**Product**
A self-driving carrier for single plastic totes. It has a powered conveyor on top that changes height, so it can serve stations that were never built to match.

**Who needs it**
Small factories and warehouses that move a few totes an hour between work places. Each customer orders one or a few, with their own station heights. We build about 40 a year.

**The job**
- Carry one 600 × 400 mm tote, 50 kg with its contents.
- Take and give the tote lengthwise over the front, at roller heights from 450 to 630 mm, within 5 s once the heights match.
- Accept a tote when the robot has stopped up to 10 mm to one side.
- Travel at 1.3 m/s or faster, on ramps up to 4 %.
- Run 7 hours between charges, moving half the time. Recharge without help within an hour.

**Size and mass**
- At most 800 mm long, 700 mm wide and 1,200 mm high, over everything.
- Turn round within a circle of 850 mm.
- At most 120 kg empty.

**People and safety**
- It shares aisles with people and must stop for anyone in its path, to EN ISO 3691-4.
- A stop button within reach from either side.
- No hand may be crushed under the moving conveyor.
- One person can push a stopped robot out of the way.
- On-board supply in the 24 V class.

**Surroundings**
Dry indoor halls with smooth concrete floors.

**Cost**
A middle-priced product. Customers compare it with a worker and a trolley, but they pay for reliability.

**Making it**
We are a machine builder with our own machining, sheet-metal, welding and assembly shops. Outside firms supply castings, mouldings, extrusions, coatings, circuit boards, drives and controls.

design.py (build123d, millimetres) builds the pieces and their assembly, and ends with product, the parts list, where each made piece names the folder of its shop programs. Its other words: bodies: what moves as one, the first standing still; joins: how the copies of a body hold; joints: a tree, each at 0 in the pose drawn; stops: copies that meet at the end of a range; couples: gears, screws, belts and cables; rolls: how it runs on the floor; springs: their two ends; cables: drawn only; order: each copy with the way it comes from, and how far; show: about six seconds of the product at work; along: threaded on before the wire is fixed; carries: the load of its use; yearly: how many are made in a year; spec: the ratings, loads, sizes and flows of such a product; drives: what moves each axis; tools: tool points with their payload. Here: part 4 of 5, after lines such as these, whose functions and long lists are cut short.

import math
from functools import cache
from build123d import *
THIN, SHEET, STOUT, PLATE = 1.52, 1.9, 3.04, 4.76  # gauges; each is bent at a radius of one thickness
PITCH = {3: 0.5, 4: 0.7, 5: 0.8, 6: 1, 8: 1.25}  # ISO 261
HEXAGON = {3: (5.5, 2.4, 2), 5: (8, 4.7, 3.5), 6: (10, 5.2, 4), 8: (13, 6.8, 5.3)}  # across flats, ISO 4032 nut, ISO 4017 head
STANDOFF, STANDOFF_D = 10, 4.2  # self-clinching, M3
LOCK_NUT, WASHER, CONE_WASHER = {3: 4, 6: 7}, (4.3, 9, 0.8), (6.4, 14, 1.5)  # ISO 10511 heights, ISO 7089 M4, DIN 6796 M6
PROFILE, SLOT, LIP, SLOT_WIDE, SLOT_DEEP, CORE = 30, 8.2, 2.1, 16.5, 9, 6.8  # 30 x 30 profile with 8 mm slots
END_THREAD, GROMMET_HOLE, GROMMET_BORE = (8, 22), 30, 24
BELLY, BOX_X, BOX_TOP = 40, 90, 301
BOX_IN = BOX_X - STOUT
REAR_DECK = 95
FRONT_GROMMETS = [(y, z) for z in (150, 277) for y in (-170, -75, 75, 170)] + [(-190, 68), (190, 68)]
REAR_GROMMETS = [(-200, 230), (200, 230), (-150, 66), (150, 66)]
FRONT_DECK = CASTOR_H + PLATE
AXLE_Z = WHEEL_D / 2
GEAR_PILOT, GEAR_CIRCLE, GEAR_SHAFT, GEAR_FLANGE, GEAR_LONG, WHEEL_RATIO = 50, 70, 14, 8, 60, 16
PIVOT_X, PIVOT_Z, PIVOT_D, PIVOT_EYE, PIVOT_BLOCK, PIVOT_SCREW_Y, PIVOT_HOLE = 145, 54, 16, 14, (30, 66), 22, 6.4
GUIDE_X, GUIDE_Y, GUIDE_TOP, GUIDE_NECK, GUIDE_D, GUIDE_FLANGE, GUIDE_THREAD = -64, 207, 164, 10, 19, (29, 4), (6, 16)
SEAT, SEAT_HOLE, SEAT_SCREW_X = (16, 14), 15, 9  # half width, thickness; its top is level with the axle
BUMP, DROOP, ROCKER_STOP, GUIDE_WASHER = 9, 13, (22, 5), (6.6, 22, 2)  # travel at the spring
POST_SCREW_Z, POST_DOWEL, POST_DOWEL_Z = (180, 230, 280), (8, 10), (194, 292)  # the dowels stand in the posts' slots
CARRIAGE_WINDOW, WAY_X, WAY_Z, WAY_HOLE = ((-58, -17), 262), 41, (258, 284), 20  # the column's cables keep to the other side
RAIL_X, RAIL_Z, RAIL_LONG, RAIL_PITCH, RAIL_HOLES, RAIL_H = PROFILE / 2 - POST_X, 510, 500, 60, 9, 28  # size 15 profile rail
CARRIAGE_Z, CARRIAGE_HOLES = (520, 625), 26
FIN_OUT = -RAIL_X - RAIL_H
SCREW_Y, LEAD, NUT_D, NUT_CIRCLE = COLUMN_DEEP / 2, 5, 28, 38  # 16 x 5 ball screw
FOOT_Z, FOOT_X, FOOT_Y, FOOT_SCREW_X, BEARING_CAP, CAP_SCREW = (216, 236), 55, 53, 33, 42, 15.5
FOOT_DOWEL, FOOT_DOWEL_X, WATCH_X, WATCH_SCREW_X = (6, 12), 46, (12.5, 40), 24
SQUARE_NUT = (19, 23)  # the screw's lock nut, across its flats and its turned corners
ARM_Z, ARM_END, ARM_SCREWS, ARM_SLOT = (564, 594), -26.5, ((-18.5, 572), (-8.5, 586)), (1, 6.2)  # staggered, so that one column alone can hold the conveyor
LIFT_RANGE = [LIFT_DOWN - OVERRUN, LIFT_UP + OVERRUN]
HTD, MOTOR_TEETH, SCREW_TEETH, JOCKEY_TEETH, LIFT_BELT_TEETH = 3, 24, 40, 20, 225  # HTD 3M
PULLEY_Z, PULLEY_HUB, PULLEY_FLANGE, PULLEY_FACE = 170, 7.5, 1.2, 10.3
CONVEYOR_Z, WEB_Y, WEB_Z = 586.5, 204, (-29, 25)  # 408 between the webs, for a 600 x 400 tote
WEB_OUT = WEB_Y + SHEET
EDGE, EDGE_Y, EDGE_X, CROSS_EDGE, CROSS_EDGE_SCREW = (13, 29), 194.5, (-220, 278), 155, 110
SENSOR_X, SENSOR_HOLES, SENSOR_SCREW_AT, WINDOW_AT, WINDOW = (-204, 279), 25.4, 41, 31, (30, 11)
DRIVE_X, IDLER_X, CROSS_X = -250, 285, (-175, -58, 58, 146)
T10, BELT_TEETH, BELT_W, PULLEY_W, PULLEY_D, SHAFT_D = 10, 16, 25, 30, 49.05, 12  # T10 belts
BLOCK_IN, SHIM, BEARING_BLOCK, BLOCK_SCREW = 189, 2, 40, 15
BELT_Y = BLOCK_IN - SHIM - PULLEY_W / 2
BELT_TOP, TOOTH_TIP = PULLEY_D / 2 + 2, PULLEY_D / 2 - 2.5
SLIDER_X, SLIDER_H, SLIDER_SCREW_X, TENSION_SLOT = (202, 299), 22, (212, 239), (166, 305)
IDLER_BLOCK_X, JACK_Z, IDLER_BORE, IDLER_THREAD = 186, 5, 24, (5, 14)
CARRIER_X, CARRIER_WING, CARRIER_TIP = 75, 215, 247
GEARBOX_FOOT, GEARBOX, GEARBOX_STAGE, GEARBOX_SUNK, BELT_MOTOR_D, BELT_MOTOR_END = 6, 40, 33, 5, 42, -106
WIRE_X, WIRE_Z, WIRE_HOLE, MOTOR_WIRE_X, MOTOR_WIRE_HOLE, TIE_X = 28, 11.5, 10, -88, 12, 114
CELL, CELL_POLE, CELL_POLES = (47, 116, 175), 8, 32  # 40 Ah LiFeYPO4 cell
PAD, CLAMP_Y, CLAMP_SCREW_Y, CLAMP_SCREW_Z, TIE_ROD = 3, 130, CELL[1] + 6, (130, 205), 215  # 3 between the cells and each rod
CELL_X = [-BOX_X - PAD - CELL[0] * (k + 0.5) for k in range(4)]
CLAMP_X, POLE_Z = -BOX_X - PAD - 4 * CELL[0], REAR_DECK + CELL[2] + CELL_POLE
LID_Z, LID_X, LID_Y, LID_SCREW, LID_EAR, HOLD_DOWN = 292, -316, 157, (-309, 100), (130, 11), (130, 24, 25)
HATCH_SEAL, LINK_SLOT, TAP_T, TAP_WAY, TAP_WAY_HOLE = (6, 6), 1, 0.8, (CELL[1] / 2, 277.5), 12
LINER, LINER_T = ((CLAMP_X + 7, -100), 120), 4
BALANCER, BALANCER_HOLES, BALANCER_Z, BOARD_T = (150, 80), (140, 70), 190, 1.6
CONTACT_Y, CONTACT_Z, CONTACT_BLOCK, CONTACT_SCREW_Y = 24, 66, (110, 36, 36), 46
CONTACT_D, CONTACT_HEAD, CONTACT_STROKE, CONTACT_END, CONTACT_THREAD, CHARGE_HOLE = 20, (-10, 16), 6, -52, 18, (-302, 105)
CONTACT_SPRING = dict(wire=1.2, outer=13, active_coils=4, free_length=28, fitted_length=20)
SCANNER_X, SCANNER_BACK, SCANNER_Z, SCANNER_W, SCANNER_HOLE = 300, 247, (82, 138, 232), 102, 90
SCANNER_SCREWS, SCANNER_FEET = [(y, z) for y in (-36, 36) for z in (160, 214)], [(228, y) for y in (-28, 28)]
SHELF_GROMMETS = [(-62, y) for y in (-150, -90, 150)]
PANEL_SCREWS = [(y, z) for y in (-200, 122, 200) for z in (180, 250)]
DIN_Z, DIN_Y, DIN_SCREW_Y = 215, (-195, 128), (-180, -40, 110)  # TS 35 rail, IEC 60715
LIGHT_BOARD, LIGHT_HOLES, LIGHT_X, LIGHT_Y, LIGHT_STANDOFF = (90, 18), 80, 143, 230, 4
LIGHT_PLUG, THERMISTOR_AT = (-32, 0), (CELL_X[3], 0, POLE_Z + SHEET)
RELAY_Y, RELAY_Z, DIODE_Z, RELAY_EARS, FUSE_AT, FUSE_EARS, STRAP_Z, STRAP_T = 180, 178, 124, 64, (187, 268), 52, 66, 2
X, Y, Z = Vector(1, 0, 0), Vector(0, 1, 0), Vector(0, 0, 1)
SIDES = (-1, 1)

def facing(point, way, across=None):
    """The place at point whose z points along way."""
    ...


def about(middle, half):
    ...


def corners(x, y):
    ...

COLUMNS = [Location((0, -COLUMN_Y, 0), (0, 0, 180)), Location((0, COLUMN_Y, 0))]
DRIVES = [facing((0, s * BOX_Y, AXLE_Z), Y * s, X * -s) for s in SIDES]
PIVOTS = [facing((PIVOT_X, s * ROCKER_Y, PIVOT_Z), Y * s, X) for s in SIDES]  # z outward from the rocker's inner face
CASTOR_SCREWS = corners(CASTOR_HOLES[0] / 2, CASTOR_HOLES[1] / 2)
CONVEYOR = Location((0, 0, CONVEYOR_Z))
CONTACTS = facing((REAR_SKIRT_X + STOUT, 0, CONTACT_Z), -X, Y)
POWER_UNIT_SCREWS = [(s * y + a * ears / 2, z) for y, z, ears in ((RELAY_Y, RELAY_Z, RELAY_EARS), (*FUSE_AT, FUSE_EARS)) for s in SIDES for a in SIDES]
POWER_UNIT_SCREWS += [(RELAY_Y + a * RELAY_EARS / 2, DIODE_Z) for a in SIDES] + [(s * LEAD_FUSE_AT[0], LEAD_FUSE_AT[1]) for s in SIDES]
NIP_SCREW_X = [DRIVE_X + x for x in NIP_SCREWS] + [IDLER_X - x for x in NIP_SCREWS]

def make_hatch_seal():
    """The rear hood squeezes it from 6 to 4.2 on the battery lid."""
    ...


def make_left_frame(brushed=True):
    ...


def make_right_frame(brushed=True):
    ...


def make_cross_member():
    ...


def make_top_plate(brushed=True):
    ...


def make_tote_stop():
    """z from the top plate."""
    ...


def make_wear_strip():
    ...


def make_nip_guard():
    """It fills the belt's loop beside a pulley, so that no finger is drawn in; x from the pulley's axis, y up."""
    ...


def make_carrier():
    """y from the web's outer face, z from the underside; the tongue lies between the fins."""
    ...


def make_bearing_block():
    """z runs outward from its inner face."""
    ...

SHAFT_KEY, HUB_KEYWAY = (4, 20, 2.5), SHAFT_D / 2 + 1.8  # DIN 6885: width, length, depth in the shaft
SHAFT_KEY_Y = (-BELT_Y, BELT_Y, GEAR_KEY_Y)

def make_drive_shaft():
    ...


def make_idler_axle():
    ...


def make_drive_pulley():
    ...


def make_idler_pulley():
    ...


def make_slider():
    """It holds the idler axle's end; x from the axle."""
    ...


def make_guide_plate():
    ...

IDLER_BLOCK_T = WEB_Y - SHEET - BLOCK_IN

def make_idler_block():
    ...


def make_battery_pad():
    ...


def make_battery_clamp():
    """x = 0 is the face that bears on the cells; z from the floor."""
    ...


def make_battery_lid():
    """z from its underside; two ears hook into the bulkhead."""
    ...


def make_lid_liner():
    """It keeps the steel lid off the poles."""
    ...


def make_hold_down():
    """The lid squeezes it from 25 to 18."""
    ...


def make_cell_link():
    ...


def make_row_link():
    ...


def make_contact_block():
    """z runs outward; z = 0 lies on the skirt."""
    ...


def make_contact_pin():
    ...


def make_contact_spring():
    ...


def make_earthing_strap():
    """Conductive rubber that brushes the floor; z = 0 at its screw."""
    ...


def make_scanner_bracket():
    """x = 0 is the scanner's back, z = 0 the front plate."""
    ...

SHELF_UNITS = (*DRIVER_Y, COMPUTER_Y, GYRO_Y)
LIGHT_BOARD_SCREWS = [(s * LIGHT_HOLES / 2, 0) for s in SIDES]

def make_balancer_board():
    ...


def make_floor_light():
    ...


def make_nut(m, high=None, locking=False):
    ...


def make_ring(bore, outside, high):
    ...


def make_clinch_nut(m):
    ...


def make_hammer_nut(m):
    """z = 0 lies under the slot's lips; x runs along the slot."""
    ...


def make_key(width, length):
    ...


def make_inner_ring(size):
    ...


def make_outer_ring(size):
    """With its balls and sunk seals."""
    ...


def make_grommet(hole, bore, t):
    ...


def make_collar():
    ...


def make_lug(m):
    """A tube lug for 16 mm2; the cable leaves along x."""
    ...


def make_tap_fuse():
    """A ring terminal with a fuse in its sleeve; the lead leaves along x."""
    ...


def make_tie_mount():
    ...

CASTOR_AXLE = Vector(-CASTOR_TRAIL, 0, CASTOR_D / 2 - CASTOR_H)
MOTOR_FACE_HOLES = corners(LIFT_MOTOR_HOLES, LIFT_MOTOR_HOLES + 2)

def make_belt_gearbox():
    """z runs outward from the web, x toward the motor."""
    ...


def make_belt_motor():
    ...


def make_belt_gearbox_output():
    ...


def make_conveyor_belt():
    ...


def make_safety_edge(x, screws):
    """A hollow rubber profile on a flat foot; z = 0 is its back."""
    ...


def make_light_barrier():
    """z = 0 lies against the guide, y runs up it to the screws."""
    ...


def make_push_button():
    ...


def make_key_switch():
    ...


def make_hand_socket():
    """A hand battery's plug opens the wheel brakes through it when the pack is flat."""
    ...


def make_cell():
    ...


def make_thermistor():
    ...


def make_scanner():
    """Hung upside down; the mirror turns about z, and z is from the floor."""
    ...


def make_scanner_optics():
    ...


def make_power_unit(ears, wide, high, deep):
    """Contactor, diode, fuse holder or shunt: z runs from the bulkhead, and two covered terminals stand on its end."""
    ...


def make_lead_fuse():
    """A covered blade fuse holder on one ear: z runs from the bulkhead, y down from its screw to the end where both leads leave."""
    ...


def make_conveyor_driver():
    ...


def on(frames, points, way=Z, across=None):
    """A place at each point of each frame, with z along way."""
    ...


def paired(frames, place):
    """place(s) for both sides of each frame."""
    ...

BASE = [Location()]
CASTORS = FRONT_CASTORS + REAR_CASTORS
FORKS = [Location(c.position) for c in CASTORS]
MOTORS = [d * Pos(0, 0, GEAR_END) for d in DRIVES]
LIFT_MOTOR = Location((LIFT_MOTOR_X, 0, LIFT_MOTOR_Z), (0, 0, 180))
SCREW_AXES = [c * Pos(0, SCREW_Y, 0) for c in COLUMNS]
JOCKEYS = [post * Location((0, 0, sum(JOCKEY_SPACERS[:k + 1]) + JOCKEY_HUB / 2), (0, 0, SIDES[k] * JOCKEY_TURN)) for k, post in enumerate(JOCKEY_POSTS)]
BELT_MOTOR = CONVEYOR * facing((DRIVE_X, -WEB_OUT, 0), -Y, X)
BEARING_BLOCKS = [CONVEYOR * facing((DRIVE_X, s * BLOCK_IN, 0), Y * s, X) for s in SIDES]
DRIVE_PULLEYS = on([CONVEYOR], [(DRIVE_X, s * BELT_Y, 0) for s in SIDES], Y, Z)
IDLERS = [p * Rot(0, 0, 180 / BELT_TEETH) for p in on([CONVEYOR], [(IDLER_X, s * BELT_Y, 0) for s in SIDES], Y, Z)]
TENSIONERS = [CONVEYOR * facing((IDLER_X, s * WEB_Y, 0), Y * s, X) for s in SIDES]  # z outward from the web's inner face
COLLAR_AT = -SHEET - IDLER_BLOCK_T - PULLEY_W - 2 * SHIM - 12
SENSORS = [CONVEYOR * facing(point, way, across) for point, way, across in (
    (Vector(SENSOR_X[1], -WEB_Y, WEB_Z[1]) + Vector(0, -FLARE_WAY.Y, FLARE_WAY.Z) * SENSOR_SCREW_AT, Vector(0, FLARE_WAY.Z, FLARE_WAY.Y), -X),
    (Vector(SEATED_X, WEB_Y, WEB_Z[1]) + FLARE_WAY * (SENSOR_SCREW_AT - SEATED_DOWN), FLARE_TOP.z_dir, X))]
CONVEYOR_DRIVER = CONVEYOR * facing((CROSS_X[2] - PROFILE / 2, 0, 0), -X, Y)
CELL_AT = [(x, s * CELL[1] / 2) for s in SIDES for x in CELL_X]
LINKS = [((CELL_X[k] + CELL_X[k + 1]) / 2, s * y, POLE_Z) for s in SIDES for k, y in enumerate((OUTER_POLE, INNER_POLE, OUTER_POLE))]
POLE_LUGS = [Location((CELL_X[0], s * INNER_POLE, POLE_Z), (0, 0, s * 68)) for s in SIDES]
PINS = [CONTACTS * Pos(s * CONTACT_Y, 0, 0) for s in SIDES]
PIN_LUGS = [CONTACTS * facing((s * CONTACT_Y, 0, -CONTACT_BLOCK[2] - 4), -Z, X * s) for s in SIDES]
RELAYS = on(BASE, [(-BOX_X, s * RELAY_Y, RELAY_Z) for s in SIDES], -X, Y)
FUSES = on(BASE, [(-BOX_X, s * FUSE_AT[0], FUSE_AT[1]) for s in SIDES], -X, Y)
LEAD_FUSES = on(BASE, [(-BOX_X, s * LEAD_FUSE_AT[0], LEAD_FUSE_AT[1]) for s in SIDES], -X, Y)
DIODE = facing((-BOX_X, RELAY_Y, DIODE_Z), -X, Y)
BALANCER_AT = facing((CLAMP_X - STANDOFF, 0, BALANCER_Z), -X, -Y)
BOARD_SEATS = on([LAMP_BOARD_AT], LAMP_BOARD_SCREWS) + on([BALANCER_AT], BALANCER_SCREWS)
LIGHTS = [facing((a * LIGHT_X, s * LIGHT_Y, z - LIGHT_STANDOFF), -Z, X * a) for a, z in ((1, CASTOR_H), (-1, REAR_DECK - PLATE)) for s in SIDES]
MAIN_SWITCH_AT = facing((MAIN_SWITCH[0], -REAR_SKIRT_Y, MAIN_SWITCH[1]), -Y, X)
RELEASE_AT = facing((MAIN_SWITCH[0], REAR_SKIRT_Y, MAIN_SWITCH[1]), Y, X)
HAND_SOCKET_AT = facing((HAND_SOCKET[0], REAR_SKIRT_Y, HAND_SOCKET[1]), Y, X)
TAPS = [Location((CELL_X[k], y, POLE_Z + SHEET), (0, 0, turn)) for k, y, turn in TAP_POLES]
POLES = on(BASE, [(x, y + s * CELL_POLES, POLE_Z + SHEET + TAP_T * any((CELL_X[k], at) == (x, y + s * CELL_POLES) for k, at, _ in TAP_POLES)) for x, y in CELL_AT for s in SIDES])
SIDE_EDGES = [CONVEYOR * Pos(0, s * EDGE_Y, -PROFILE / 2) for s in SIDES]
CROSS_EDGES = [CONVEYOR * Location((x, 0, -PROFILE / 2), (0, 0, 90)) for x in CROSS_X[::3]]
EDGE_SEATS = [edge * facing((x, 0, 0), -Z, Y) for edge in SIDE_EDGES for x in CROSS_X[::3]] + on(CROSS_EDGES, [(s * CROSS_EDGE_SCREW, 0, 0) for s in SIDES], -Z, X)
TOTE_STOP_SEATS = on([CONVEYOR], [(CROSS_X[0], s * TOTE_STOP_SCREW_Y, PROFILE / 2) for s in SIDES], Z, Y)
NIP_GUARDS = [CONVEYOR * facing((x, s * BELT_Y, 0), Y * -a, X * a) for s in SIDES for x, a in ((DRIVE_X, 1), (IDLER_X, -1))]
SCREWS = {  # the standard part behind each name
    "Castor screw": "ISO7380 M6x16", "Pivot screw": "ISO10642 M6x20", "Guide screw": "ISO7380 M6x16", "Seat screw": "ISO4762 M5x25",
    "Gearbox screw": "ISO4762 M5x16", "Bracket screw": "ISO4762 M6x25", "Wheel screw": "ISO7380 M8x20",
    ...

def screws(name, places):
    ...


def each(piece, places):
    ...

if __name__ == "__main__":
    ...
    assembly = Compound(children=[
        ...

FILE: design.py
        BALANCER_AT * make_balancer_board(),  # Balancer board-1
        *each(make_floor_light(), LIGHTS),  # Floor light
        *each(make_ring(3, STANDOFF_D, STANDOFF), [p * Pos(0, 0, -STANDOFF) for p in BOARD_SEATS]),  # Board standoff
        *each(make_ring(3.2, 6, LIGHT_STANDOFF), on(LIGHTS, LIGHT_BOARD_SCREWS, -Z)),  # Light spacer
        *screws("Board screw", on(BOARD_SEATS, [(0, 0, BOARD_T)])),  # Board screw
        *screws("Light screw", on(LIGHTS, [(x, y, BOARD_T) for x, y in LIGHT_BOARD_SCREWS])),  # Light screw
        Location((SCANNER_BACK, 0, FRONT_DECK)) * make_scanner_bracket(),  # Scanner bracket-1
        Location((SCANNER_X, 0, 0)) * make_scanner(),  # Laser scanner-1
        Location((SCANNER_X, 0, 0)) * make_scanner_optics(),  # Scanner optics-1
        *screws("Scanner screw", on(BASE, [(SCANNER_BACK - STOUT, *p) for p in SCANNER_SCREWS], -X)),  # Scanner screw
        *screws("Scanner foot screw", on(BASE, [(*p, FRONT_DECK + STOUT) for p in SCANNER_FEET])),  # Scanner foot screw
        # battery and charging
        facing((-BOX_X, 0, REAR_DECK + CELL[2] / 2), -X, Y) * make_battery_pad(),  # Battery pad-1
        *[Location((*p, REAR_DECK)) * make_cell() for p in CELL_AT],  # Cell
        Location(THERMISTOR_AT) * make_thermistor(),  # Cell thermistor-1

        Location((CLAMP_X, 0, 0)) * make_battery_clamp(),  # Battery clamp-1
        *each(make_clinch_nut(6), on(BASE, [(-BOX_IN, s * CLAMP_SCREW_Y, z) for s in SIDES for z in CLAMP_SCREW_Z], X)),  # Bulkhead nut
        *screws("Tie rod", on(BASE, [(6 - BOX_IN - TIE_ROD, s * CLAMP_SCREW_Y, z) for s in SIDES for z in CLAMP_SCREW_Z], -X)),  # Tie rod
        *each(make_nut(6, locking=True), on(BASE, [(CLAMP_X - STOUT, s * CLAMP_SCREW_Y, z) for s in SIDES for z in CLAMP_SCREW_Z], -X)),  # Tie rod nut
        *[Location(p) * make_cell_link() for p in LINKS],  # Cell link
        Location((CELL_X[3], 0, POLE_Z), (0, 0, 90)) * make_row_link(),  # Row link-1
        *each(make_lug(6), POLE_LUGS),  # Pole lug
        *each(make_tap_fuse(), TAPS),  # Tap fuse
        *each(make_grommet(TAP_WAY_HOLE, 7, STOUT), on(BASE, [(CLAMP_X, s * TAP_WAY[0], TAP_WAY[1]) for s in SIDES], -X)),  # Clamp grommet
        *each(make_ring(*CONE_WASHER), POLES),  # Pole washer
        *screws("Pole screw", on(POLES, [(0, 0, CONE_WASHER[2])])),  # Pole screw
        Location((0, 0, LID_Z)) * make_battery_lid(),  # Battery lid-1
        Location((0, 0, LID_Z - LINER_T)) * make_lid_liner(),  # Lid liner-1
        Location((0, 0, LID_Z + SHEET)) * make_hatch_seal(),  # Hatch seal-1
        Location((CELL_X[1], 0, LID_Z - LINER_T - HOLD_DOWN[2])) * make_hold_down(),  # Hold down-1
        *each(make_clinch_nut(4), on(BASE, [(LID_SCREW[0], s * LID_SCREW[1], LID_Z - STOUT) for s in SIDES], -Z)),  # Lid nut
        *screws("Lid screw", on(BASE, [(LID_SCREW[0], s * LID_SCREW[1], LID_Z + SHEET) for s in SIDES])),  # Lid screw
        *each(make_power_unit(RELAY_EARS, 48, 50, 58), RELAYS),  # Power contactor
        FUSES[0] * make_power_unit(FUSE_EARS, 40, 26, 22),  # Main fuse-1
        FUSES[1] * make_power_unit(FUSE_EARS, 40, 26, 22),  # Current shunt-1
        DIODE * make_power_unit(RELAY_EARS, 48, 36, 25),  # Charging diode-1
        LEAD_FUSES[0] * make_lead_fuse(),  # Supply fuse-1
        LEAD_FUSES[1] * make_lead_fuse(),  # Station fuse-1
        *each(make_clinch_nut(4), on(BASE, [(-BOX_IN, *p) for p in POWER_UNIT_SCREWS], X)),  # Power unit nut
        *screws("Power unit screw", on(BASE, [(-BOX_X - 3, *p) for p in POWER_UNIT_SCREWS], -X)),  # Power unit screw
        MAIN_SWITCH_AT * make_push_button(),  # Main switch-1
        RELEASE_AT * make_key_switch(),  # Release switch-1
        HAND_SOCKET_AT * make_hand_socket(),  # Hand socket-1
        CONTACTS * make_contact_block(),  # Contact block-1
        *screws("Contact block screw", on([CONTACTS], [(s * CONTACT_SCREW_Y, 0, STOUT) for s in SIDES])),  # Contact block screw
        *each(make_contact_pin(), PINS),  # Contact pin
        *each(make_contact_spring(), on(PINS, [(0, 0, CONTACT_HEAD[0] - CONTACT_SPRING["fitted_length"])])),  # Contact spring
        *each(make_nut(8, 4), on(PINS, [(0, 0, -CONTACT_BLOCK[2] - z) for z in (0, 4 + SHEET)], -Z, X)),  # Contact nut
        *each(make_lug(8), PIN_LUGS),  # Contact lug
        Location((-BOX_X - STRAP_T, 0, STRAP_Z)) * make_earthing_strap(),  # Earthing strap-1
        facing((-BOX_IN, 0, STRAP_Z), X) * make_clinch_nut(5),  # Strap nut-1
        *screws("Strap screw", on(BASE, [(-BOX_X - STRAP_T, 0, STRAP_Z)], -X)),  # Strap screw
        # conveyor
        CONVEYOR * make_right_frame(),  # Right frame-1
        CONVEYOR * make_left_frame(),  # Left frame-1
        *each(make_cross_member(), on([CONVEYOR], [(x, -WEB_Y, 0) for x in CROSS_X], Y, X)),  # Cross member
        *screws("Frame screw", paired([CONVEYOR], lambda s: [facing((x, s * WEB_OUT, 0), Y * s) for x in CROSS_X[::3]])),  # Frame screw
        *[Location((0, s * WEB_OUT, ARM_Z[0]), (0, 0, 90 - 90 * s)) * make_carrier() for s in SIDES],  # Carrier
        *screws("Carrier screw", paired([CONVEYOR], lambda s: [facing((x, s * CARRIER_WING, 0), Y * s) for x in CROSS_X[1:3]])),  # Carrier screw
        *screws("Arm screw", paired(COLUMNS, lambda s: [facing((s * FIN_OUT, y, z), X * s) for y, z in ARM_SCREWS])),  # Arm screw
        CONVEYOR * Pos(0, 0, PROFILE / 2) * make_top_plate(),  # Top plate-1
        *[CONVEYOR * Pos(0, s * BELT_Y, PROFILE / 2 + SHEET) * make_wear_strip() for s in SIDES],  # Wear strip
        *each(make_hammer_nut(4), on([CONVEYOR], [(x, s * BELT_Y, PROFILE / 2 - LIP) for s in SIDES for x in CROSS_X], Z, Y)),  # Wear strip nut
        *screws("Wear strip screw", on([CONVEYOR], [(x, s * BELT_Y, TOOTH_TIP) for s in SIDES for x in CROSS_X])),  # Wear strip screw
        *each(make_nip_guard(), NIP_GUARDS),  # Nip guard
        *screws("Nip guard screw", on([CONVEYOR], [(x, s * BELT_Y, TOOTH_TIP) for s in SIDES for x in NIP_SCREW_X])),  # Nip guard screw
        CONVEYOR * Pos(0, 0, PROFILE / 2 + SHEET) * make_tote_stop(),  # Tote stop-1
        *each(make_hammer_nut(6), on(TOTE_STOP_SEATS, [(0, 0, -LIP)], Z, X)),  # Tote stop nut
        *screws("Tote stop screw", on(TOTE_STOP_SEATS, [(0, 0, SHEET + STOUT)])),  # Tote stop screw
        *each(make_safety_edge(EDGE_X, CROSS_X[::3]), SIDE_EDGES),  # Side edge
        *each(make_safety_edge(about(0, CROSS_EDGE), about(0, CROSS_EDGE_SCREW)), CROSS_EDGES),  # Cross edge
        *each(make_hammer_nut(4), on(EDGE_SEATS, [(0, 0, -LIP)], Z, X)),  # Edge nut
        *screws("Edge screw", on(EDGE_SEATS, [(0, 0, 2)])),  # Edge screw
        CONVEYOR * Pos(DRIVE_X, 0, 0) * make_drive_shaft(),  # Drive shaft-1
        *each(make_key(*SHAFT_KEY[:2]), on([CONVEYOR], [(DRIVE_X, y, SHAFT_D / 2 - SHAFT_KEY[2]) for y in SHAFT_KEY_Y], Z, Y)),  # Shaft key
        *each(make_drive_pulley(), DRIVE_PULLEYS),  # Drive pulley
        *screws("Drive pulley screw", on(DRIVE_PULLEYS, [(SHAFT_D / 2 - SHAFT_KEY[2] + SHAFT_KEY[0] + 12, 0, 0)], X)),  # Drive pulley screw
        *each(make_bearing_block(), BEARING_BLOCKS),  # Bearing block
        *each(make_outer_ring("6001"), BEARING_BLOCKS + on(IDLERS, [(0, 0, -PULLEY_W / 2), (0, 0, PULLEY_W / 2 - 8)])),  # Belt bearing
        *each(make_inner_ring("6001"), BEARING_BLOCKS + on(IDLERS, [(0, 0, -PULLEY_W / 2), (0, 0, PULLEY_W / 2 - 8)])),  # Belt bearing inner ring
        *each(make_ring(SHAFT_D + 0.1, 17, SHIM), on(BEARING_BLOCKS, [(0, 0, -SHIM)]) + on(IDLERS, [(0, 0, -PULLEY_W / 2 - SHIM), (0, 0, PULLEY_W / 2)])),  # Shim ring
        *screws("Bearing block screw", on(BEARING_BLOCKS[1:], [(x, y, WEB_OUT - BLOCK_IN) for x, y in corners(BLOCK_SCREW, BLOCK_SCREW)]) + on([BELT_MOTOR], [(-BLOCK_SCREW, s * BLOCK_SCREW) for s in SIDES])),  # Bearing block screw
        BELT_MOTOR * make_belt_gearbox(),  # Belt gearbox-1
        BELT_MOTOR * make_belt_motor(),  # Belt motor-1
        BELT_MOTOR * Rot(0, 0, 180) * make_belt_gearbox_output(),  # Belt gearbox output-1
        *screws("Belt gearbox screw", on([BELT_MOTOR], [(BLOCK_SCREW, s * BLOCK_SCREW, GEARBOX_FOOT + GEARBOX - GEARBOX_SUNK) for s in SIDES])),  # Belt gearbox screw
        CONVEYOR * facing((IDLER_X, 0, 0), Y) * make_idler_axle(),  # Idler axle-1
        *each(make_idler_pulley(), IDLERS),  # Idler pulley
        *[t * Pos(0, 0, COLLAR_AT) * make_collar() for t in TENSIONERS],  # Collar
        *screws("Collar screw", on(TENSIONERS, [(SHAFT_D / 2 + 8, 0, COLLAR_AT + 6)], X)),  # Collar screw
        *[t * Pos(0, 0, -SHEET - IDLER_BLOCK_T) * make_idler_block() for t in TENSIONERS],  # Idler block
        *[t * Pos(0, 0, -SHEET) * make_guide_plate() for t in TENSIONERS],  # Guide plate
        *each(make_slider(), TENSIONERS),  # Slider
        *screws("Slider screw", on(TENSIONERS, [(x - IDLER_X, 0, PLATE) for x in (*SLIDER_SCREW_X, IDLER_X)])),  # Slider screw
        *screws("Jack screw", on(TENSIONERS, [(CROSS_X[3] + PROFILE / 2 + HEXAGON[5][2] - IDLER_X, JACK_Z, -SHEET - IDLER_BLOCK_T / 2)], -X, Y)),  # Jack screw
        *each(make_conveyor_belt(), on([CONVEYOR], [(DRIVE_X, s * BELT_Y, 0) for s in SIDES], -Y, X)),  # Conveyor belt
        *[s * Pos(0, 0, -SHEET) * make_light_barrier() for s in SENSORS],  # Light barrier
        *screws("Sensor screw", on(SENSORS, [(s * SENSOR_HOLES / 2, 0, 0) for s in SIDES])),  # Sensor screw
        CONVEYOR * facing((TIE_X, -WEB_OUT, 0), -Y, X) * make_tie_mount(),  # Tie mount-1
        CONVEYOR * facing((MOTOR_WIRE_X, -WEB_Y, 0), -Y) * make_grommet(MOTOR_WIRE_HOLE, 8, SHEET),  # Frame grommet-1
        *[CONVEYOR * facing((a * WIRE_X, s * WEB_Y, WIRE_Z), Y * s) * make_grommet(WIRE_HOLE, 7, SHEET) for a, s in ((-1, -1), (1, -1), (-1, 1))],  # Wire grommet
        CONVEYOR_DRIVER * make_conveyor_driver(),  # Conveyor driver-1
        *each(make_hammer_nut(4), on([CONVEYOR_DRIVER], [(s * 54, 0, -LIP) for s in SIDES], Z, X)),  # Driver nut
        *screws("Driver screw", on([CONVEYOR_DRIVER], [(s * 54, 0, 3) for s in SIDES])),  # Driver screw
    ])


# ================================================================ the product
def named(piece, *numbers):
    return [f"{piece}-{n}" for n in numbers]


def run(piece, count, lot=0):
    """The names of one lot of copies: lot 0 is the first count of them, lot 1 the next."""
    return named(piece, *range(lot * count + 1, (lot + 1) * count + 1))


def ones(lot, *pieces):
    return [f"{piece}-{lot + 1}" for piece in pieces]


def made(material, finish, *pieces):
    return {p: {"folder": p.lower().replace(" ", "_"), "material": material, "finish": finish} for p in pieces}


def bought(name, material, finish, grams, **more):
    return {"bought": name, "material": material, "finish": finish, "grams": grams, **more}


def threads(m, points, way, length, male=False, pitch=None):
    return [{"male": male, "d": m, "pitch": pitch or PITCH[m], "from": list(Vector(p)), "to": list(Vector(p) + way * length)} for p in points]


def motor_pieces(axis, name):
    return {
        f"{axis} motor": bought(name, "aluminium 6061-T6", "black paint", 260, threads=threads(4, MOTOR_FACE_HOLES, -Z, 9)),
        f"{axis} motor stator": bought(name, "copper", "copper", 480),
        f"{axis} motor rotor": bought(name, "steel C45", "bright steel", 270),
        f"{axis} motor bearing": bought(name, "bearing steel 100Cr6", "bright steel", 12),
        f"{axis} brake": bought(name, "mild steel S235", "zinc steel", 300),
        f"{axis} encoder": bought(name, "PA6-GF30", "black plastic", 45),
    }


def hammer_nut(m):
    return bought(f"hammer nut for profile 30, slot 8, M{m}, steel", "mild steel", "zinc steel", 3.9, threads=threads(m, [(0, 0, 1.6)], -Z, 5.8))


def grommet(hole, t):
    return bought(f"rubber grommet for a {hole} mm hole, {t} mm panel", "rubber", "black rubber", hole / 7, flexible=True)


GEARMOTOR = "wheel gearmotor: brushless motor 24 V 200 W, planetary gearbox 16:1, spring brake 1 N m, safety encoder"
BELT_GEARMOTOR = "angular planetary gearbox 40:1 with brushless motor 24 V 60 W, Hall sensors and holding brake, hollow shaft 12"
CASTOR = "swivel castor, top plate 77 x 67 for M6, 75 x 25 polyurethane wheel on two sealed 608 ball bearings, 75 kg"
WHEEL = "drive wheel 160 x 35, polyurethane 92 Shore A on cast iron, bore 20 H7 with keyway"
BALL_SCREW = "ball screw and nut 16 x 5, thread 530 long, 13.5 kN"
RAIL = "profile rail 15, 500 long, with two standard carriages, 11.4 kN"
SCANNER = "safety laser scanner 270 degrees, 24 V 8 W"
STOP = "emergency stop button 22 mm, 30 mm head, 2 NC"
ANTENNA = "WLAN paddle antenna 2.4 and 5 GHz on a 22 mm bulkhead socket"
JOCKEY = "toothed idler pulley HTD 3M, 20 teeth, 9 mm belt, on two ball bearings, bore 6"
SAFETY_EDGE = "safety edge 13 x 29, {} long, rubber on a flat foot, four-wire, with a lead at each end"
FUSE_HOLDER = "blade fuse {} A 32 V in a covered in-line holder with an ear for M4 and leads of 2.5 mm2"
THRUST = "angular contact ball bearing 7001, 12 x 28 x 8"
PANEL_THREAD = threads(22, [(0, 0, 0)], -Z, 14, True, 1.5)

PIECES = {
    **made("mild steel S235", "black paint", "Floor plate", "Front bulkhead", "Rear bulkhead", "Side plate", "Deck tie", "Cover lug", "Shelf lug", "Hood ledge", "Spring lug", "Castor seat",
           "Front plate", "Front skirt", "Rear plate", "Rear skirt", "Station tab", "Scanner bracket", "Column cap"),
    "Tongue lug": made("mild steel S235", "black paint", "Shelf lug")["Shelf lug"],
    **made("mild steel S235", "zinc steel", "Long fin", "Short fin", "Cable tube", "Cable bracket", "Bearing cap", "End washer", "Lift motor bracket", "Battery clamp"),
    **made("aluminium 5052-H32", "white paint", "Front hood wall", "Front hood top", "Rear hood wall", "Rear hood top", "Tab doubler", "Hood tongue", "Column cover"),
    **made("aluminium 5052-H32", "black paint", "Deck", "Deck rib", "Inner panel"),
    **made("steel DC01", "black paint", "Battery lid"),
    **made("aluminium 5052-H32", "aluminium", "Type plate"),
    **made("galvanised steel DX51D", "zinc steel", "Shelf", "Electrical plate"),
    **made("stainless steel 304", "grey steel", "Right frame", "Left frame", "Top plate", "Guide plate", "Tote stop"),
    **made("stainless steel 304", "stainless steel", "Slider", "Cover strip", "Contact spring"),
    **made("stainless steel 303", "stainless steel", "Drive shaft", "Idler axle", "Rocker pin", "Axle sleeve", "Hood button"),
    **made("aluminium 6063-T6", "aluminium", "Post", "Cross member"),
    **made("aluminium 6061-T6", "aluminium", "Wheel bracket", "Rocker", "Pivot block", "Spring seat", "Foot block", "Head plate", "Nut block", "Carrier",
           "Bearing block", "Idler block", "Drive pulley", "Idler pulley"),
    **made("steel C45", "blackened steel", "Axle"),
    **made("free-cutting steel 11SMnPb30", "zinc steel", "Spring guide"),
    **made("spring steel", "blackened steel", "Rocker spring"),
    **made("HDPE", "black plastic", "Wear strip"),
    **made("acetal (POM)", "black plastic", "Contact block", "Nip guard"),
    **made("copper", "tin", "Cell link", "Row link"),
    **made("copper", "silver", "Contact pin"),
    **made("rubber", "black rubber", "Battery pad", "Lid liner", "Earthing strap", "Rocker stop"),
    **made("foam", "black foam", "Hold down", "Hatch seal"),
    **made("FR4", "green", "Balancer board", "Lamp board", "Floor light"),
    **{name: {"bought": part, "finish": "blackened steel" if part.startswith(("ISO4762", "ISO4026")) else "zinc steel"} for name, part in SCREWS.items()},
    **{name: {"bought": part} for name, part in {
        "Castor nut": "ISO7040 M6", "Tie rod nut": "ISO7040 M6", "Speaker nut": "ISO10511 M3", "Contact nut": "ISO4035 M8", "Rocker clip": "DIN6799 12",
        "Post dowel": "ISO2338 {}x{}".format(*POST_DOWEL), "Foot dowel": "ISO2338 {}x{}".format(*FOOT_DOWEL),
        "Hood nut": "CLINCH M5", "Motor bracket nut": "CLINCH M5", "Bulkhead nut": "CLINCH M6", "Cap nut": "CLINCH M4", "Unit nut": "CLINCH M4", "DIN rail nut": "CLINCH M4", "Lid nut": "CLINCH M4",
        "Plate nut": "CLINCH M4", "Power unit nut": "CLINCH M4", "Lug nut": "CLINCH M4", "Strap nut": "CLINCH M5",
        "Board standoff": f"STANDOFF M3x{STANDOFF}", "Tab washer": "ISO7089 M4", "Carriage washer": "ISO7089 M4",
        "Wheel bearing": "BEARING 6005", "Wheel bearing inner ring": "BEARING 6005", "Head bearing": "BEARING 6000", "Head bearing inner ring": "BEARING 6000",
        "Belt bearing": "BEARING 6001", "Belt bearing inner ring": "BEARING 6001"}.items()},
    **{name: hammer_nut(4) for name in ("Rail nut", "Limit switch nut", "Clip nut", "Wear strip nut", "Driver nut", "Edge nut")},
    **{name: hammer_nut(6) for name in ("Post nut", "Jockey nut", "Tote stop nut")},
    "Cover nut": bought("T-slot nut for profile 30, slot 8, M4, drop-in with ball, steel", "mild steel", "zinc steel", 8.5, threads=threads(4, [(0, 0, 1.6)], -Z, 7.2)),
    "Bulkhead grommet": grommet(GROMMET_HOLE, 3), "Shelf grommet": grommet(GROMMET_HOLE, 2), "Plate grommet": grommet(WAY_HOLE, 5),
    "Frame grommet": grommet(MOTOR_WIRE_HOLE, 2), "Wire grommet": grommet(WIRE_HOLE, 2), "Clamp grommet": grommet(TAP_WAY_HOLE, 3),
    "Castor plate": bought(CASTOR, "zinc steel", "zinc steel", 153),
    "Castor fork": bought(CASTOR, "zinc steel", "zinc steel", 194),
    "Castor wheel": bought(CASTOR, "PA6", "dark grey plastic", 111),
    "Rocker bush": bought("flanged plain bush 16 x 18 x 12, flange 24, plastic", "PA6", "dark grey plastic", 1.2),
    "Rocker spacer": bought("spacer sleeve 22 x 16.1 x 10", "aluminium 6061-T6", "aluminium", 4.8),
    "Guide washer": bought("large washer DIN 440 M6, 6.6 x 22 x 2", "mild steel", "zinc steel", 5.4),
    "Wheel seal": bought("rotary shaft seal 30 x 47 x 7, type A, nbr", "rubber", "black rubber", 16),
    "Wheel key": bought("parallel key DIN 6885 A 6 x 6 x 18", "steel C45", "bright steel", 4.7),
    "Shaft key": bought("parallel key DIN 6885 A 4 x 4 x 20", "steel C45", "bright steel", 2.4),
    "Screw key": bought("parallel key DIN 6885 A 3 x 3 x 25", "steel C45", "bright steel", 1.7),
    "Motor key": bought("parallel key DIN 6885 A 2 x 2 x 10", "steel C45", "bright steel", 0.3),
    "Wheel centre": bought(WHEEL, "cast iron", "grey paint", 1600),
    "Tread": bought(WHEEL, "polyurethane", "#c9b557 plastic", 180),
    **motor_pieces("Wheel", GEARMOTOR),
    "Wheel gearbox": bought(GEARMOTOR, "steel C45", "blackened steel", 680),
    "Wheel gearbox output": bought(GEARMOTOR, "steel C45", "bright steel", 330),
    **motor_pieces("Lift", "brushless motor 24 V 200 W, 0.64 N m, with keyed shaft, spring brake 1 N m and absolute multiturn encoder"),
    "Motor pulley": bought("timing pulley HTD 3M, 24 teeth, 9 mm belt, bore 8 with keyway", "aluminium 6061-T6", "aluminium", 14, threads=threads(4, [(4, 0, PULLEY_HUB / 2)], X, 4)),
    "Screw pulley": bought("timing pulley HTD 3M, 40 teeth, 9 mm belt, bore 10 with keyway", "aluminium 6061-T6", "aluminium", 44, threads=threads(5, [(5, 0, PULLEY_HUB / 2)], X, 9)),
    "Lift belt": bought(f"timing belt HTD 3M, 9 wide, endless, {LIFT_BELT_TEETH * HTD} long", "rubber", "black rubber", 15, flexible=True),
    "Jockey pulley": bought(JOCKEY, "aluminium 6061-T6", "aluminium", 9),
    "Jockey hub": bought(JOCKEY, "bearing steel", "bright steel", 4),
    "Jockey foot": bought("spacer sleeve 14 x 6.2 x 8", "aluminium 6061-T6", "aluminium", 2.7),
    "Jockey spacer": bought("spacer sleeve 10 x 6.2 x 13", "aluminium 6061-T6", "aluminium", 1.7),
    "Screw sensor": bought("inductive sensor 24 V, block 28 x 10 x 8, 2 mm", "PBT-GF30", "#d86a18 plastic", 6),
    "Rail": bought(RAIL, "bearing steel", "ground steel", 725),
    "Carriage": bought(RAIL, "bearing steel", "ground steel", 180, threads=threads(4, [(x, y, RAIL_H) for x, y in corners(CARRIAGE_HOLES / 2, CARRIAGE_HOLES / 2)], -Z, 5)),
    "Ball screw": bought(BALL_SCREW, "bearing steel", "bright steel", 830, threads=threads(12, [(0, 0, -32)], Z, 17, True, 1)),
    "Ball nut": bought(BALL_SCREW, "bearing steel", "grey steel", 220),
    "Thrust bearing": bought(THRUST, "bearing steel", "bright steel", 15),
    "Thrust bearing inner ring": bought(THRUST, "bearing steel", "bright steel", 7),
    "Lock nut": bought("square bearing lock nut M12 x 1, {} across flats, {} across its turned corners".format(*SQUARE_NUT), "steel C45", "blackened steel", 16, threads=threads(12, [(0, 0, 0)], Z, 12, pitch=1)),
    "Circlip": bought("external circlip DIN 471 10 x 1", "spring steel", "blackened steel", 0.4, flexible=True),
    "Buffer": bought("rubber buffer 15 x 15 with one M4 x 10 stud", "rubber", "black rubber", 6, threads=threads(4, [(0, 0, 0)], -Z, 10, True)),
    "Limit switch": bought("inductive limit switch 24 V, block 36 x 12 x 26, 4 mm", "PBT-GF30", "#d86a18 plastic", 25),
    "Stop button": bought(STOP, "PA6", "#e6dc50 plastic", 40, threads=PANEL_THREAD),
    "Stop button head": bought(STOP, "PA6", "#c02830 plastic", 9),
    "Push button": bought("lit push button 22 mm, flush, 24 V, 1 NO", "PA6", "dark grey plastic", 30, threads=PANEL_THREAD),
    "Main switch": bought("latching push switch 22 mm, flush, 24 V 5 A", "PA6", "#3a2a2c plastic", 30, threads=PANEL_THREAD),
    "Release switch": bought("panel key switch 22 mm, 2 positions, maintained, 2 NO + 1 NC", "PA6", "dark grey plastic", 45, threads=PANEL_THREAD),
    "Antenna socket": bought(ANTENNA, "brass", "black plastic", 35, threads=PANEL_THREAD),
    "Antenna": bought(ANTENNA, "ABS", "black plastic", 40),
    "Ring nut": bought("ring nut M22 x 1.5", "PA6", "grey plastic", 3, threads=threads(22, [(0, 0, 0)], Z, 5, pitch=1.5)),
    "Turn lamp": bought("LED signal lamp 24 V 0.5 W, amber, M12", "PC", "#e0a020 plastic", 5, threads=threads(12, [(0, 0, 0)], -Z, 10, True, 1)),
    "Hand socket": bought("panel power socket 5.5 x 2.1, 24 V 5 A, M12 x 1", "PA6", "black plastic", 4, threads=threads(12, [(0, 0, 0)], -Z, 10, True, 1)),
    "Lamp nut": bought("thin hexagon nut M12 x 1, 17 across flats", "brass", "nickel", 4, threads=threads(12, [(0, 0, 0)], Z, 4, pitch=1)),
    "Loudspeaker": bought("full-range loudspeaker 58 x 58 x 32, 8 ohm, 5 W", "zinc steel", "black paint", 110),
    "Servo driver": bought("servo driver 24 V, 15 A, 30 A peak, with separate logic supply, inrush limiter, CAN, brake output and safe torque off", "aluminium 6061-T6", "#3f6ea8 paint", 380),
    "Computer": bought("fanless industrial computer 24 V 25 W with CAN, RS-485, Ethernet, USB and audio", "aluminium 6061-T6", "dark grey paint", 1100),
    "Gyro": bought("yaw rate sensor with USB, 5 V", "aluminium 6061-T6", "#c85a20 paint", 90),
    "Plate spacer": bought("spacer sleeve 8 x 4.3 x 9", "aluminium 6061-T6", "aluminium", 1),
    "Trunking": bought("self-adhesive cable trunking 25 x 16 with a snap lid, 395 long", "PVC", "grey plastic", 45),
    "Pole washer": bought("conical lock washer DIN 6796 M6", "spring steel", "zinc steel", 1.4),  # drawn flat, as it lies when tight
    "Light spacer": bought("spacer sleeve 6 x 3.2 x 4", "PA6", "white plastic", 0.1),
    "DIN rail": bought("mounting rail TS 35 x 7.5, 323 long", "zinc steel", "zinc steel", 110),
    "Fused terminals": bought("rail terminal set 76 A with six blade fuses, 32 V", "PA6", "grey plastic", 240),
    "Safety contactor": bought("contactor with mirror contacts, coil 24 V 4 W, three poles in parallel for 50 A", "PA6", "light grey plastic", 300),
    "DC converter": bought("DC/DC converter 18 to 36 V in, 24 V 5 A out, for TS 35", "aluminium 6061-T6", "aluminium", 420),
    "Network switch": bought("Ethernet switch, 5 ports, 24 V 2 W, for TS 35", "PA6", "#2f6f5a plastic", 170),
    "Radio": bought("WLAN client with two antenna sockets, 24 V 5 W, for TS 35", "PA6", "dark grey plastic", 300),
    "Safety controller": bought("safety controller with drive monitor and I/O module, 24 V 9 W, for TS 35", "PA6", "#e8c61c plastic", 480),
    "Laser scanner": bought(SCANNER, "aluminium A380", "#e8c61c paint", 1050, threads=threads(5, [(SCANNER_BACK - SCANNER_X, y, z) for y, z in SCANNER_SCREWS], X, 10)),
    "Scanner optics": bought(SCANNER, "PC", "black plastic", 150),
    "Cell": bought("LiFeYPO4 prismatic cell 3.2 V 40 Ah, 116 x 47 x 183", "PP", "#e2c431 plastic", 1600, threads=threads(6, [(0, s * CELL_POLES, CELL[2] + CELL_POLE) for s in SIDES], -Z, 13)),
    "Cell thermistor": bought("NTC thermistor 10 k in a self-adhesive pad", "PA6", "black plastic", 2),
    "Pole lug": bought("tube lug 16 mm2, M6", "copper", "tin", 11),
    "Contact lug": bought("tube lug 16 mm2, M8", "copper", "tin", 12),
    "Tap fuse": bought("ring terminal M6 with an in-line fuse 1 A 32 V", "PA6", "#b02820 plastic", 2),
    "Charging diode": bought("ideal diode module 80 A 60 V, 3 W, with covered terminals", "aluminium 6061-T6", "black paint", 140),
    "Power contactor": bought("DC contactor 80 A, coil 24 V 7 W", "PA6-GF30", "black plastic", 330),
    "Main fuse": bought("bolt-down fuse 70 A 32 V in a covered holder", "PA6-GF30", "#b02820 plastic", 80),
    "Supply fuse": bought(FUSE_HOLDER.format(3), "PA6", "black plastic", 20),
    "Station fuse": bought(FUSE_HOLDER.format(1), "PA6", "black plastic", 20),
    "Current shunt": bought("current shunt 100 A 50 mV in a covered holder", "PA6-GF30", "black plastic", 110),
    "Belt gearbox": bought(BELT_GEARMOTOR, "zinc", "grey steel", 620),
    "Belt motor": bought(BELT_GEARMOTOR, "mild steel", "zinc steel", 640),
    "Belt gearbox output": bought(BELT_GEARMOTOR, "steel C45", "bright steel", 65),
    "Shim ring": bought("shim ring 12 x 17 x 2", "spring steel", "bright steel", 1.8),
    "Collar": bought("shaft collar DIN 705 A 12", "mild steel", "zinc steel", 24, threads=threads(6, [(SHAFT_D / 2, 0, 6)], X, 5)),
    "Conveyor belt": bought("timing belt T10, 25 wide, 1230 long, antistatic, with a pin joint", "rubber", "black rubber", 140, flexible=True),
    "Light barrier": bought("diffuse light barrier 24 V, flat, 34 x 20 x 11", "ABS", "black plastic", 20, threads=threads(3, [(s * SENSOR_HOLES / 2, 0, 0) for s in SIDES], -Z, 8)),
    "Tie mount": bought("self-adhesive cable tie mount 13 x 13", "PA6", "black plastic", 0.5),
    "Side edge": bought(SAFETY_EDGE.format(EDGE_X[1] - EDGE_X[0]), "rubber", "black rubber", 115),
    "Cross edge": bought(SAFETY_EDGE.format(2 * CROSS_EDGE), "rubber", "black rubber", 70),
    "Conveyor driver": bought("brushless motor driver 24 V 6 A with CAN, brake output and two sensor inputs", "aluminium 6061-T6", "#3f6ea8 paint", 130),
}
PIECES["Earthing strap"]["flexible"] = True
PIECES["Pivot screw"]["finish"], PIECES["Sensor screw"]["finish"] = "blackened steel", "zinc steel"
PIECES["Contact pin"]["threads"] = threads(8, [(0, 0, CONTACT_END)], Z, CONTACT_THREAD, True)

HANDS = ("right", "left")
CASTOR_NAMES = ("right front", "left front", "right rear", "left rear")
MOTOR_PARTS = ("motor", "motor stator", "motor rotor", "brake", "encoder")
CONVEYOR_FIXED = {
    "Right frame": 1, "Left frame": 1, "Cross member": 4, "Frame screw": 4, "Carrier": 2, "Carrier screw": 4, "Arm screw": 8, "Top plate": 1, "Wear strip": 2, "Wear strip nut": 8, "Wear strip screw": 8,
    "Bearing block": 2, "Bearing block screw": 6, "Belt gearbox": 1, "Belt motor": 1, "Belt gearbox screw": 2, "Idler axle": 1, "Collar": 2, "Collar screw": 2, "Idler block": 2,
    "Guide plate": 2, "Slider": 2, "Slider screw": 6, "Jack screw": 2, "Conveyor belt": 2, "Light barrier": 2, "Sensor screw": 4, "Tie mount": 1, "Frame grommet": 1, "Wire grommet": 3, "Conveyor driver": 1, "Driver nut": 2,
    "Driver screw": 2, "Belt bearing": 2, "Carriage": 4,
    "Nip guard": 4, "Nip guard screw": 8, "Carriage washer": 16, "Carriage screw": 16, "Ball nut": 2, "Nut block": 2, "Ball nut screw": 8, "Long fin": 2, "Short fin": 2, "Fin screw": 8, "Sunk fin screw": 8,
    "Cable tube": 1, "Tote stop": 1, "Tote stop nut": 2, "Tote stop screw": 2, "Side edge": 2, "Cross edge": 2, "Edge nut": 8, "Edge screw": 8}

bodies = {
    "frame": ["Floor plate-1"],
    "lift": [c for piece, count in CONVEYOR_FIXED.items() for c in run(piece, count)] + named("Belt bearing inner ring", 3, 4, 5, 6) + named("Shim ring", 3, 4, 5, 6) + ["Cable bracket-2", *run("Clip screw", 2, 1)],
    "lift rotor": ["Lift motor rotor-1", *run("Motor key", 2), *run("Motor pulley", 2), *run("Motor pulley screw", 2)],
    "belt drive": ["Drive shaft-1", "Belt gearbox output-1", *run("Shaft key", 3), *run("Drive pulley", 2), *run("Drive pulley screw", 2), *run("Belt bearing inner ring", 2), *run("Shim ring", 2)],
}
joints = [
    {"name": "lift", "type": "slide", "on": "frame", "moves": "lift", "at": [0, 0, CONVEYOR_Z], "axis": [0, 0, 1], "range": LIFT_RANGE},
    {"name": "lift rotor", "type": "hinge", "on": "frame", "moves": "lift rotor", "at": LIFT_MOTOR.position, "axis": [0, 0, 1]},
    {"name": "belt drive", "type": "hinge", "on": "lift", "moves": "belt drive", "at": [DRIVE_X, 0, CONVEYOR_Z], "axis": [0, 1, 0]},
]
stops = [{"joint": "lift", "at": end, "between": ["Long fin-1", buffer]} for end, buffer in zip(LIFT_RANGE, run("Buffer", 2))]
couples, springs = [], []
drives = [
    {"joint": "lift", "by": ["Lift motor stator-1", "Lift motor rotor-1"], "rated": 1100, "peak": 2200, "speed": 50, "brake": True},
    {"joint": "belt drive", "by": ["Belt gearbox-1", "Belt gearbox output-1"], "rated": 5, "peak": 9, "speed": 450, "brake": True},
]
# Every screw in a tapped hole or a slot nut, and every set screw, is set with medium threadlocker.
joins = [[a, b, "weld"] for a, b in (  # MIG on the chassis, TIG on the hoods, ground flush outside
    ("Front bulkhead-1", "Floor plate-1"), ("Rear bulkhead-1", "Floor plate-1"), ("Front plate-1", "Front bulkhead-1"), ("Front skirt-1", "Front plate-1"), ("Front skirt-1", "Front bulkhead-1"),
    ("Rear plate-1", "Rear bulkhead-1"), ("Rear skirt-1", "Rear plate-1"), ("Rear skirt-1", "Rear bulkhead-1"), ("Front hood top-1", "Front hood wall-1"), ("Rear hood top-1", "Rear hood wall-1"),
    ("Hood ledge-1", "Front bulkhead-1"), ("Cable tube-1", "Short fin-1"), ("Tab doubler-1", "Front hood top-1"), ("Deck rib-1", "Deck-1"), ("Deck rib-2", "Deck-1"), ("Guide plate-1", "Right frame-1"), ("Guide plate-2", "Left frame-1"))]
joins += [["Type plate-1", "Rear skirt-1", "glue"], ["Battery pad-1", "Rear bulkhead-1", "glue"], ["Lid liner-1", "Battery lid-1", "glue"], ["Hold down-1", "Lid liner-1", "glue"],
          ["Cell thermistor-1", "Row link-1", "glue"], ["Tie mount-1", "Right frame-1", "glue"], ["Hatch seal-1", "Battery lid-1", "glue"]]
joins += [[lug, wall, "weld"] for k, wall in enumerate(("Rear bulkhead-1", "Front bulkhead-1")) for lug in run("Shelf lug", 2, k) + run("Tongue lug", 2, 1 - k)]
joins += [[tongue, top, "weld"] for k, top in enumerate(("Front hood top-1", "Rear hood top-1")) for tongue in run("Hood tongue", 2, k)]
joins += [[duct, post, "glue"] for duct, post in zip(run("Trunking", 2), named("Post", 2, 4))]
joins += [[nut, sheet, "press"] for nuts, sheet in (  # clinched: the sheet flows into the shank's groove
    (run("Hood nut", 2), "Front hood wall-1"), (run("Hood nut", 2, 1), "Rear hood wall-1"), (run("Bulkhead nut", 4), "Rear bulkhead-1"), (run("Motor bracket nut", 2), "Front bulkhead-1"),
    (run("Plate nut", len(PANEL_SCREWS)), "Front bulkhead-1"), (run("Power unit nut", len(POWER_UNIT_SCREWS)) + ["Strap nut-1"], "Rear bulkhead-1"), *[(ones(k, "Lug nut"), f"Cover lug-{k + 1}") for k in range(4)],
    (run("Cap nut", 2), "Column cap-1"), (run("Cap nut", 2, 1), "Column cap-2"), (run("Unit nut", 2 * len(SHELF_UNITS)), "Shelf-1"),
    (run("DIN rail nut", len(DIN_SCREW_Y)) + run("Board standoff", 4), "Electrical plate-1"), (run("Lid nut", 2) + run("Board standoff", 4, 1), "Battery clamp-1")) for nut in nuts]
DIN_NAMES = ["Fused terminals-1", *run("Safety contactor", 2), "DC converter-1", "Network switch-1", "Radio-1", "Safety controller-1"]
joins += [[unit, "DIN rail-1", "snap"] for unit in DIN_NAMES]
GROMMET_WALLS = ["Front bulkhead-1"] * len(FRONT_GROMMETS) + ["Rear bulkhead-1"] * len(REAR_GROMMETS)
joins += [[f"Bulkhead grommet-{k + 1}", wall, "snap"] for k, wall in enumerate(GROMMET_WALLS)]
joins += [[ring, wall, "snap"] for rings, wall in ((run("Plate grommet", 2), "Rear plate-1"), (run("Shelf grommet", len(SHELF_GROMMETS)), "Shelf-1"), (run("Clamp grommet", 2), "Battery clamp-1"),
                                                  (run("Plate grommet", 2, 1), "Side plate-1"), (run("Plate grommet", 2, 2), "Side plate-2"),
                                                  (["Frame grommet-1", *run("Wire grommet", 2)], "Right frame-1"), (["Wire grommet-3"], "Left frame-1")) for ring in rings]


def hinge(name, parent, at, axis, copies, **more):
    bodies[name] = copies
    joints.append({"name": name, "type": "hinge", "on": parent, "moves": name, "at": at, "axis": axis, **more})


def rocker_swing(face, gap, rim):
    """Degrees about y until the spring seat's face at z has crossed gap and meets a stop of diameter rim."""
    reach, high = PIVOT_X - GUIDE_X + rim / 2, face - PIVOT_Z
    return math.degrees(math.atan2(high + gap, reach) - math.asin(high / math.hypot(reach, high + gap)))


ROCKER_RANGE = [rocker_swing(AXLE_Z - SEAT[1], -DROOP, ROCKER_STOP[0]), rocker_swing(AXLE_Z, BUMP, GUIDE_D)]

for k, (s, hand) in enumerate(zip(SIDES, HANDS)):
    n = k + 1
    hinge(f"{hand} rocker", "frame", PIVOTS[k].position, [0, 1, 0],
          ones(k, "Rocker", "Rocker pin", "Rocker spacer", "Rocker clip", "Spring seat", "Wheel bracket", "Wheel seal", "Wheel gearbox", "Wheel motor", "Wheel motor stator", "Wheel brake", "Wheel encoder")
          + run("Seat screw", 2, k) + run("Wheel bearing", 2, k) + run("Wheel motor bearing", 2, k) + run("Bracket screw", 4, k) + run("Gearbox screw", 4, k), range=ROCKER_RANGE)
    hinge(f"{hand} wheel", f"{hand} rocker", DRIVES[k].position, [0, 1, 0],
          ones(k, "Axle", "Wheel key", "Wheel centre", "Tread", "End washer", "Wheel screw", "Wheel gearbox output") + run("Axle sleeve", 2, k) + run("Wheel bearing inner ring", 2, k))
    hinge(f"{hand} rotor", f"{hand} rocker", MOTORS[k].position, [0, 1, 0], ones(k, "Wheel motor rotor"))
    hinge(f"{hand} screw", "frame", (SCREW_AXES[k] * Pos(0, 0, FOOT_Z[1])).position, [0, 0, 1],
          ones(k, "Ball screw", "Lock nut", "Screw key", "Screw pulley", "Screw pulley screw", "Head bearing inner ring", "Circlip") + run("Thrust bearing inner ring", 2, k))
    hinge(f"{hand} idler", "lift", IDLERS[k].position, [0, 1, 0], ones(k, "Idler pulley") + run("Belt bearing", 2, n))
    hinge(f"{hand} jockey", "frame", JOCKEYS[k].position, [0, 0, 1], ones(k, "Jockey pulley"))
    bodies[f"{hand} contact"] = ones(k, "Contact pin", "Contact lug") + run("Contact nut", 2, k)
    joints.append({"name": f"{hand} contact", "type": "slide", "on": "frame", "moves": f"{hand} contact", "at": PINS[k].position, "axis": [1, 0, 0], "range": [0, CONTACT_STROKE]})
    stops += [{"joint": f"{hand} rocker", "at": ROCKER_RANGE[0], "between": ones(k, "Spring seat", "Rocker stop")}, {"joint": f"{hand} rocker", "at": ROCKER_RANGE[1], "between": ones(k, "Spring seat", "Spring guide")},
              {"joint": f"{hand} contact", "at": 0, "between": [f"Contact nut-{2 * k + 1}", "Contact block-1"]}, {"joint": f"{hand} contact", "at": CONTACT_STROKE, "between": [f"Contact pin-{n}", "Contact block-1"]}]
    springs += [{"copy": f"Rocker spring-{n}", "from": [f"{hand} rocker", [GUIDE_X, s * GUIDE_Y, AXLE_Z]], "to": ["frame", [GUIDE_X, s * GUIDE_Y, GUIDE_TOP - GUIDE_FLANGE[1]]]},
                {"copy": f"Contact spring-{n}", "from": ["frame", (PINS[k] * Pos(0, 0, CONTACT_HEAD[0] - CONTACT_SPRING["fitted_length"])).position],
                 "to": [f"{hand} contact", (PINS[k] * Pos(0, 0, CONTACT_HEAD[0])).position]}]
    couples += [{"follows": f"{hand} rotor", "drive": f"{hand} wheel", "ratio": WHEEL_RATIO, "between": ones(k, "Wheel motor rotor", "Wheel gearbox output"), "unit": True},
                {"follows": f"{hand} screw", "drive": "lift", "ratio": -360 / LEAD, "between": ones(k, "Ball screw", "Ball nut"), "unit": True},
                {"follows": "lift rotor", "drive": f"{hand} screw", "between": ones(k, "Motor pulley", "Screw pulley"), "belt": f"Lift belt-{n}"},
                {"follows": f"{hand} jockey", "drive": f"{hand} screw", "between": ones(k, "Jockey pulley", "Screw pulley"), "belt": f"Lift belt-{n}"},
                {"follows": f"{hand} idler", "drive": "belt drive", "between": ones(k, "Idler pulley", "Drive pulley"), "belt": f"Conveyor belt-{n}"}]
    drives.append({"joint": f"{hand} wheel", "by": ones(k, "Wheel motor stator", "Wheel motor rotor"), "rated": 9.6, "peak": 20, "speed": 1075, "brake": True})
    joins += [[piece, wall, "weld"] for piece in ones(k, "Side plate", "Deck tie") for wall in ("Front bulkhead-1", "Rear bulkhead-1")]
    joins += [[lug, f"Side plate-{n}", "weld"] for lug in run("Cover lug", 2, k) + ones(k, "Spring lug")]
    joins += [[f"Spring lug-{n}", "Rear bulkhead-1", "weld"], [f"Castor seat-{n}", "Rear plate-1", "weld"]]
    joins += [[ring, seat, "press"] for rings, seat in (  # outer rings N7, axles k6; on the j6 shafts of lift and conveyor the rings are only a light push
        (run("Wheel bearing", 2, k) + ones(k, "Wheel seal"), f"Wheel bracket-{n}"), (run("Wheel bearing inner ring", 2, k), f"Axle-{n}"), (run("Rocker bush", 2, k), f"Pivot block-{n}"),
        (run("Thrust bearing", 2, k), f"Foot block-{n}"), (run("Thrust bearing inner ring", 2, k) + ones(k, "Head bearing inner ring"), f"Ball screw-{n}"),
        (ones(k, "Belt bearing"), f"Bearing block-{n}"), (ones(k, "Belt bearing inner ring"), "Drive shaft-1"), (run("Belt bearing", 2, n), f"Idler pulley-{n}"),
        (run("Belt bearing inner ring", 2, n), "Idler axle-1"), (ones(k, "Rocker pin"), f"Rocker-{n}"), (run("Post dowel", 4, k) + run("Foot dowel", 2, k), f"Side plate-{n}")) for ring in rings]
    joins += [[*ones(k, "Rocker clip", "Rocker pin"), "snap"], [*ones(k, "Circlip", "Ball screw"), "snap"]]
for k, name in enumerate(CASTOR_NAMES):
    hinge(f"{name} swivel", "frame", FORKS[k].position, [0, 0, 1], ones(k, "Castor fork"))
    hinge(f"{name} castor", f"{name} swivel", FORKS[k].position + CASTOR_AXLE, [0, 1, 0], ones(k, "Castor wheel"))


# ---------------------------------------------------------------- order of assembly
def put(copies, way=None, travel=30, **more):
    return {"put": [copies] if isinstance(copies, str) else copies, **({"from": list(way), "travel": travel} if way else {}), **more}


def along(copies, *moves):
    return put(copies, path=[list(m) for m in moves])


def group(name, *steps):
    return {"group": name, "steps": list(steps)}


def castor_steps(k):
    nuts = zip(run("Castor nut", 4, k), on(CASTORS[k:k + 1], CASTOR_SCREWS))
    return [put(ones(k, "Castor plate", "Castor fork", "Castor wheel"), -Z, 110), put(run("Castor screw", 4, k), Z, 40),
            *[along(nut, -Z * 10, Y * math.copysign(22, place.position.Y - CASTORS[k].position.Y), -Z * 90) if k < 2 else put(nut, -Z, 100) for nut, place in nuts]]


def drive_steps(k):
    out = Y * SIDES[k]
    bearings = [ones(2 * k + j, "Wheel bearing", "Wheel bearing inner ring") for j in (0, 1)]
    sleeves, bushes = run("Axle sleeve", 2, k), run("Rocker bush", 2, k)
    return [
        group(f"drive {k}", put(ones(k, "Wheel bracket")), put(bearings[0], -out), put(ones(k, "Axle"), -out, 90), put(sleeves[0], out, 70), put(bearings[1], out, 60), put(sleeves[1], out, 50),
              put(ones(k, "Wheel seal"), out, 50), put(ones(k, "Wheel key"), Z, 50),
              put(ones(k, "Wheel gearbox", "Wheel gearbox output", *[f"Wheel {p}" for p in MOTOR_PARTS]) + run("Wheel motor bearing", 2, k), -out, 40), put(run("Gearbox screw", 4, k), -out, 20)),
        group(f"pivot {k}", put(ones(k, "Pivot block")), put(bushes[0], -Y), put(bushes[1], Y)),
        group(f"spring {k}", put(ones(k, "Spring guide")), put(ones(k, "Rocker spring"), -Z, 120), put(ones(k, "Spring seat"), -Z, 50), put(ones(k, "Rocker stop"), -Z),
              put(ones(k, "Guide washer"), -Z), put(ones(k, "Guide screw"), -Z)),
        group(f"rocker {k}", put(ones(k, "Rocker")), put(ones(k, "Rocker pin"), out, 110), put(ones(k, "Rocker spacer"), -out, 100), put(f"@pivot {k}", -out, 90), put(ones(k, "Rocker clip"), -X),
              put(f"@drive {k}", -out, 90), put(run("Bracket screw", 4, k), out, 40), put(f"@spring {k}", -out), put(run("Seat screw", 2, k), out)),
        put(f"@rocker {k}", -Z, 200), put(run("Pivot screw", 2, k), Z), put(ones(k + 2, "Guide screw"), Z, 160),
        put(ones(k, "Wheel centre", "Tread"), out, 60), put(ones(k, "End washer"), out), put(ones(k, "Wheel screw"), out)]
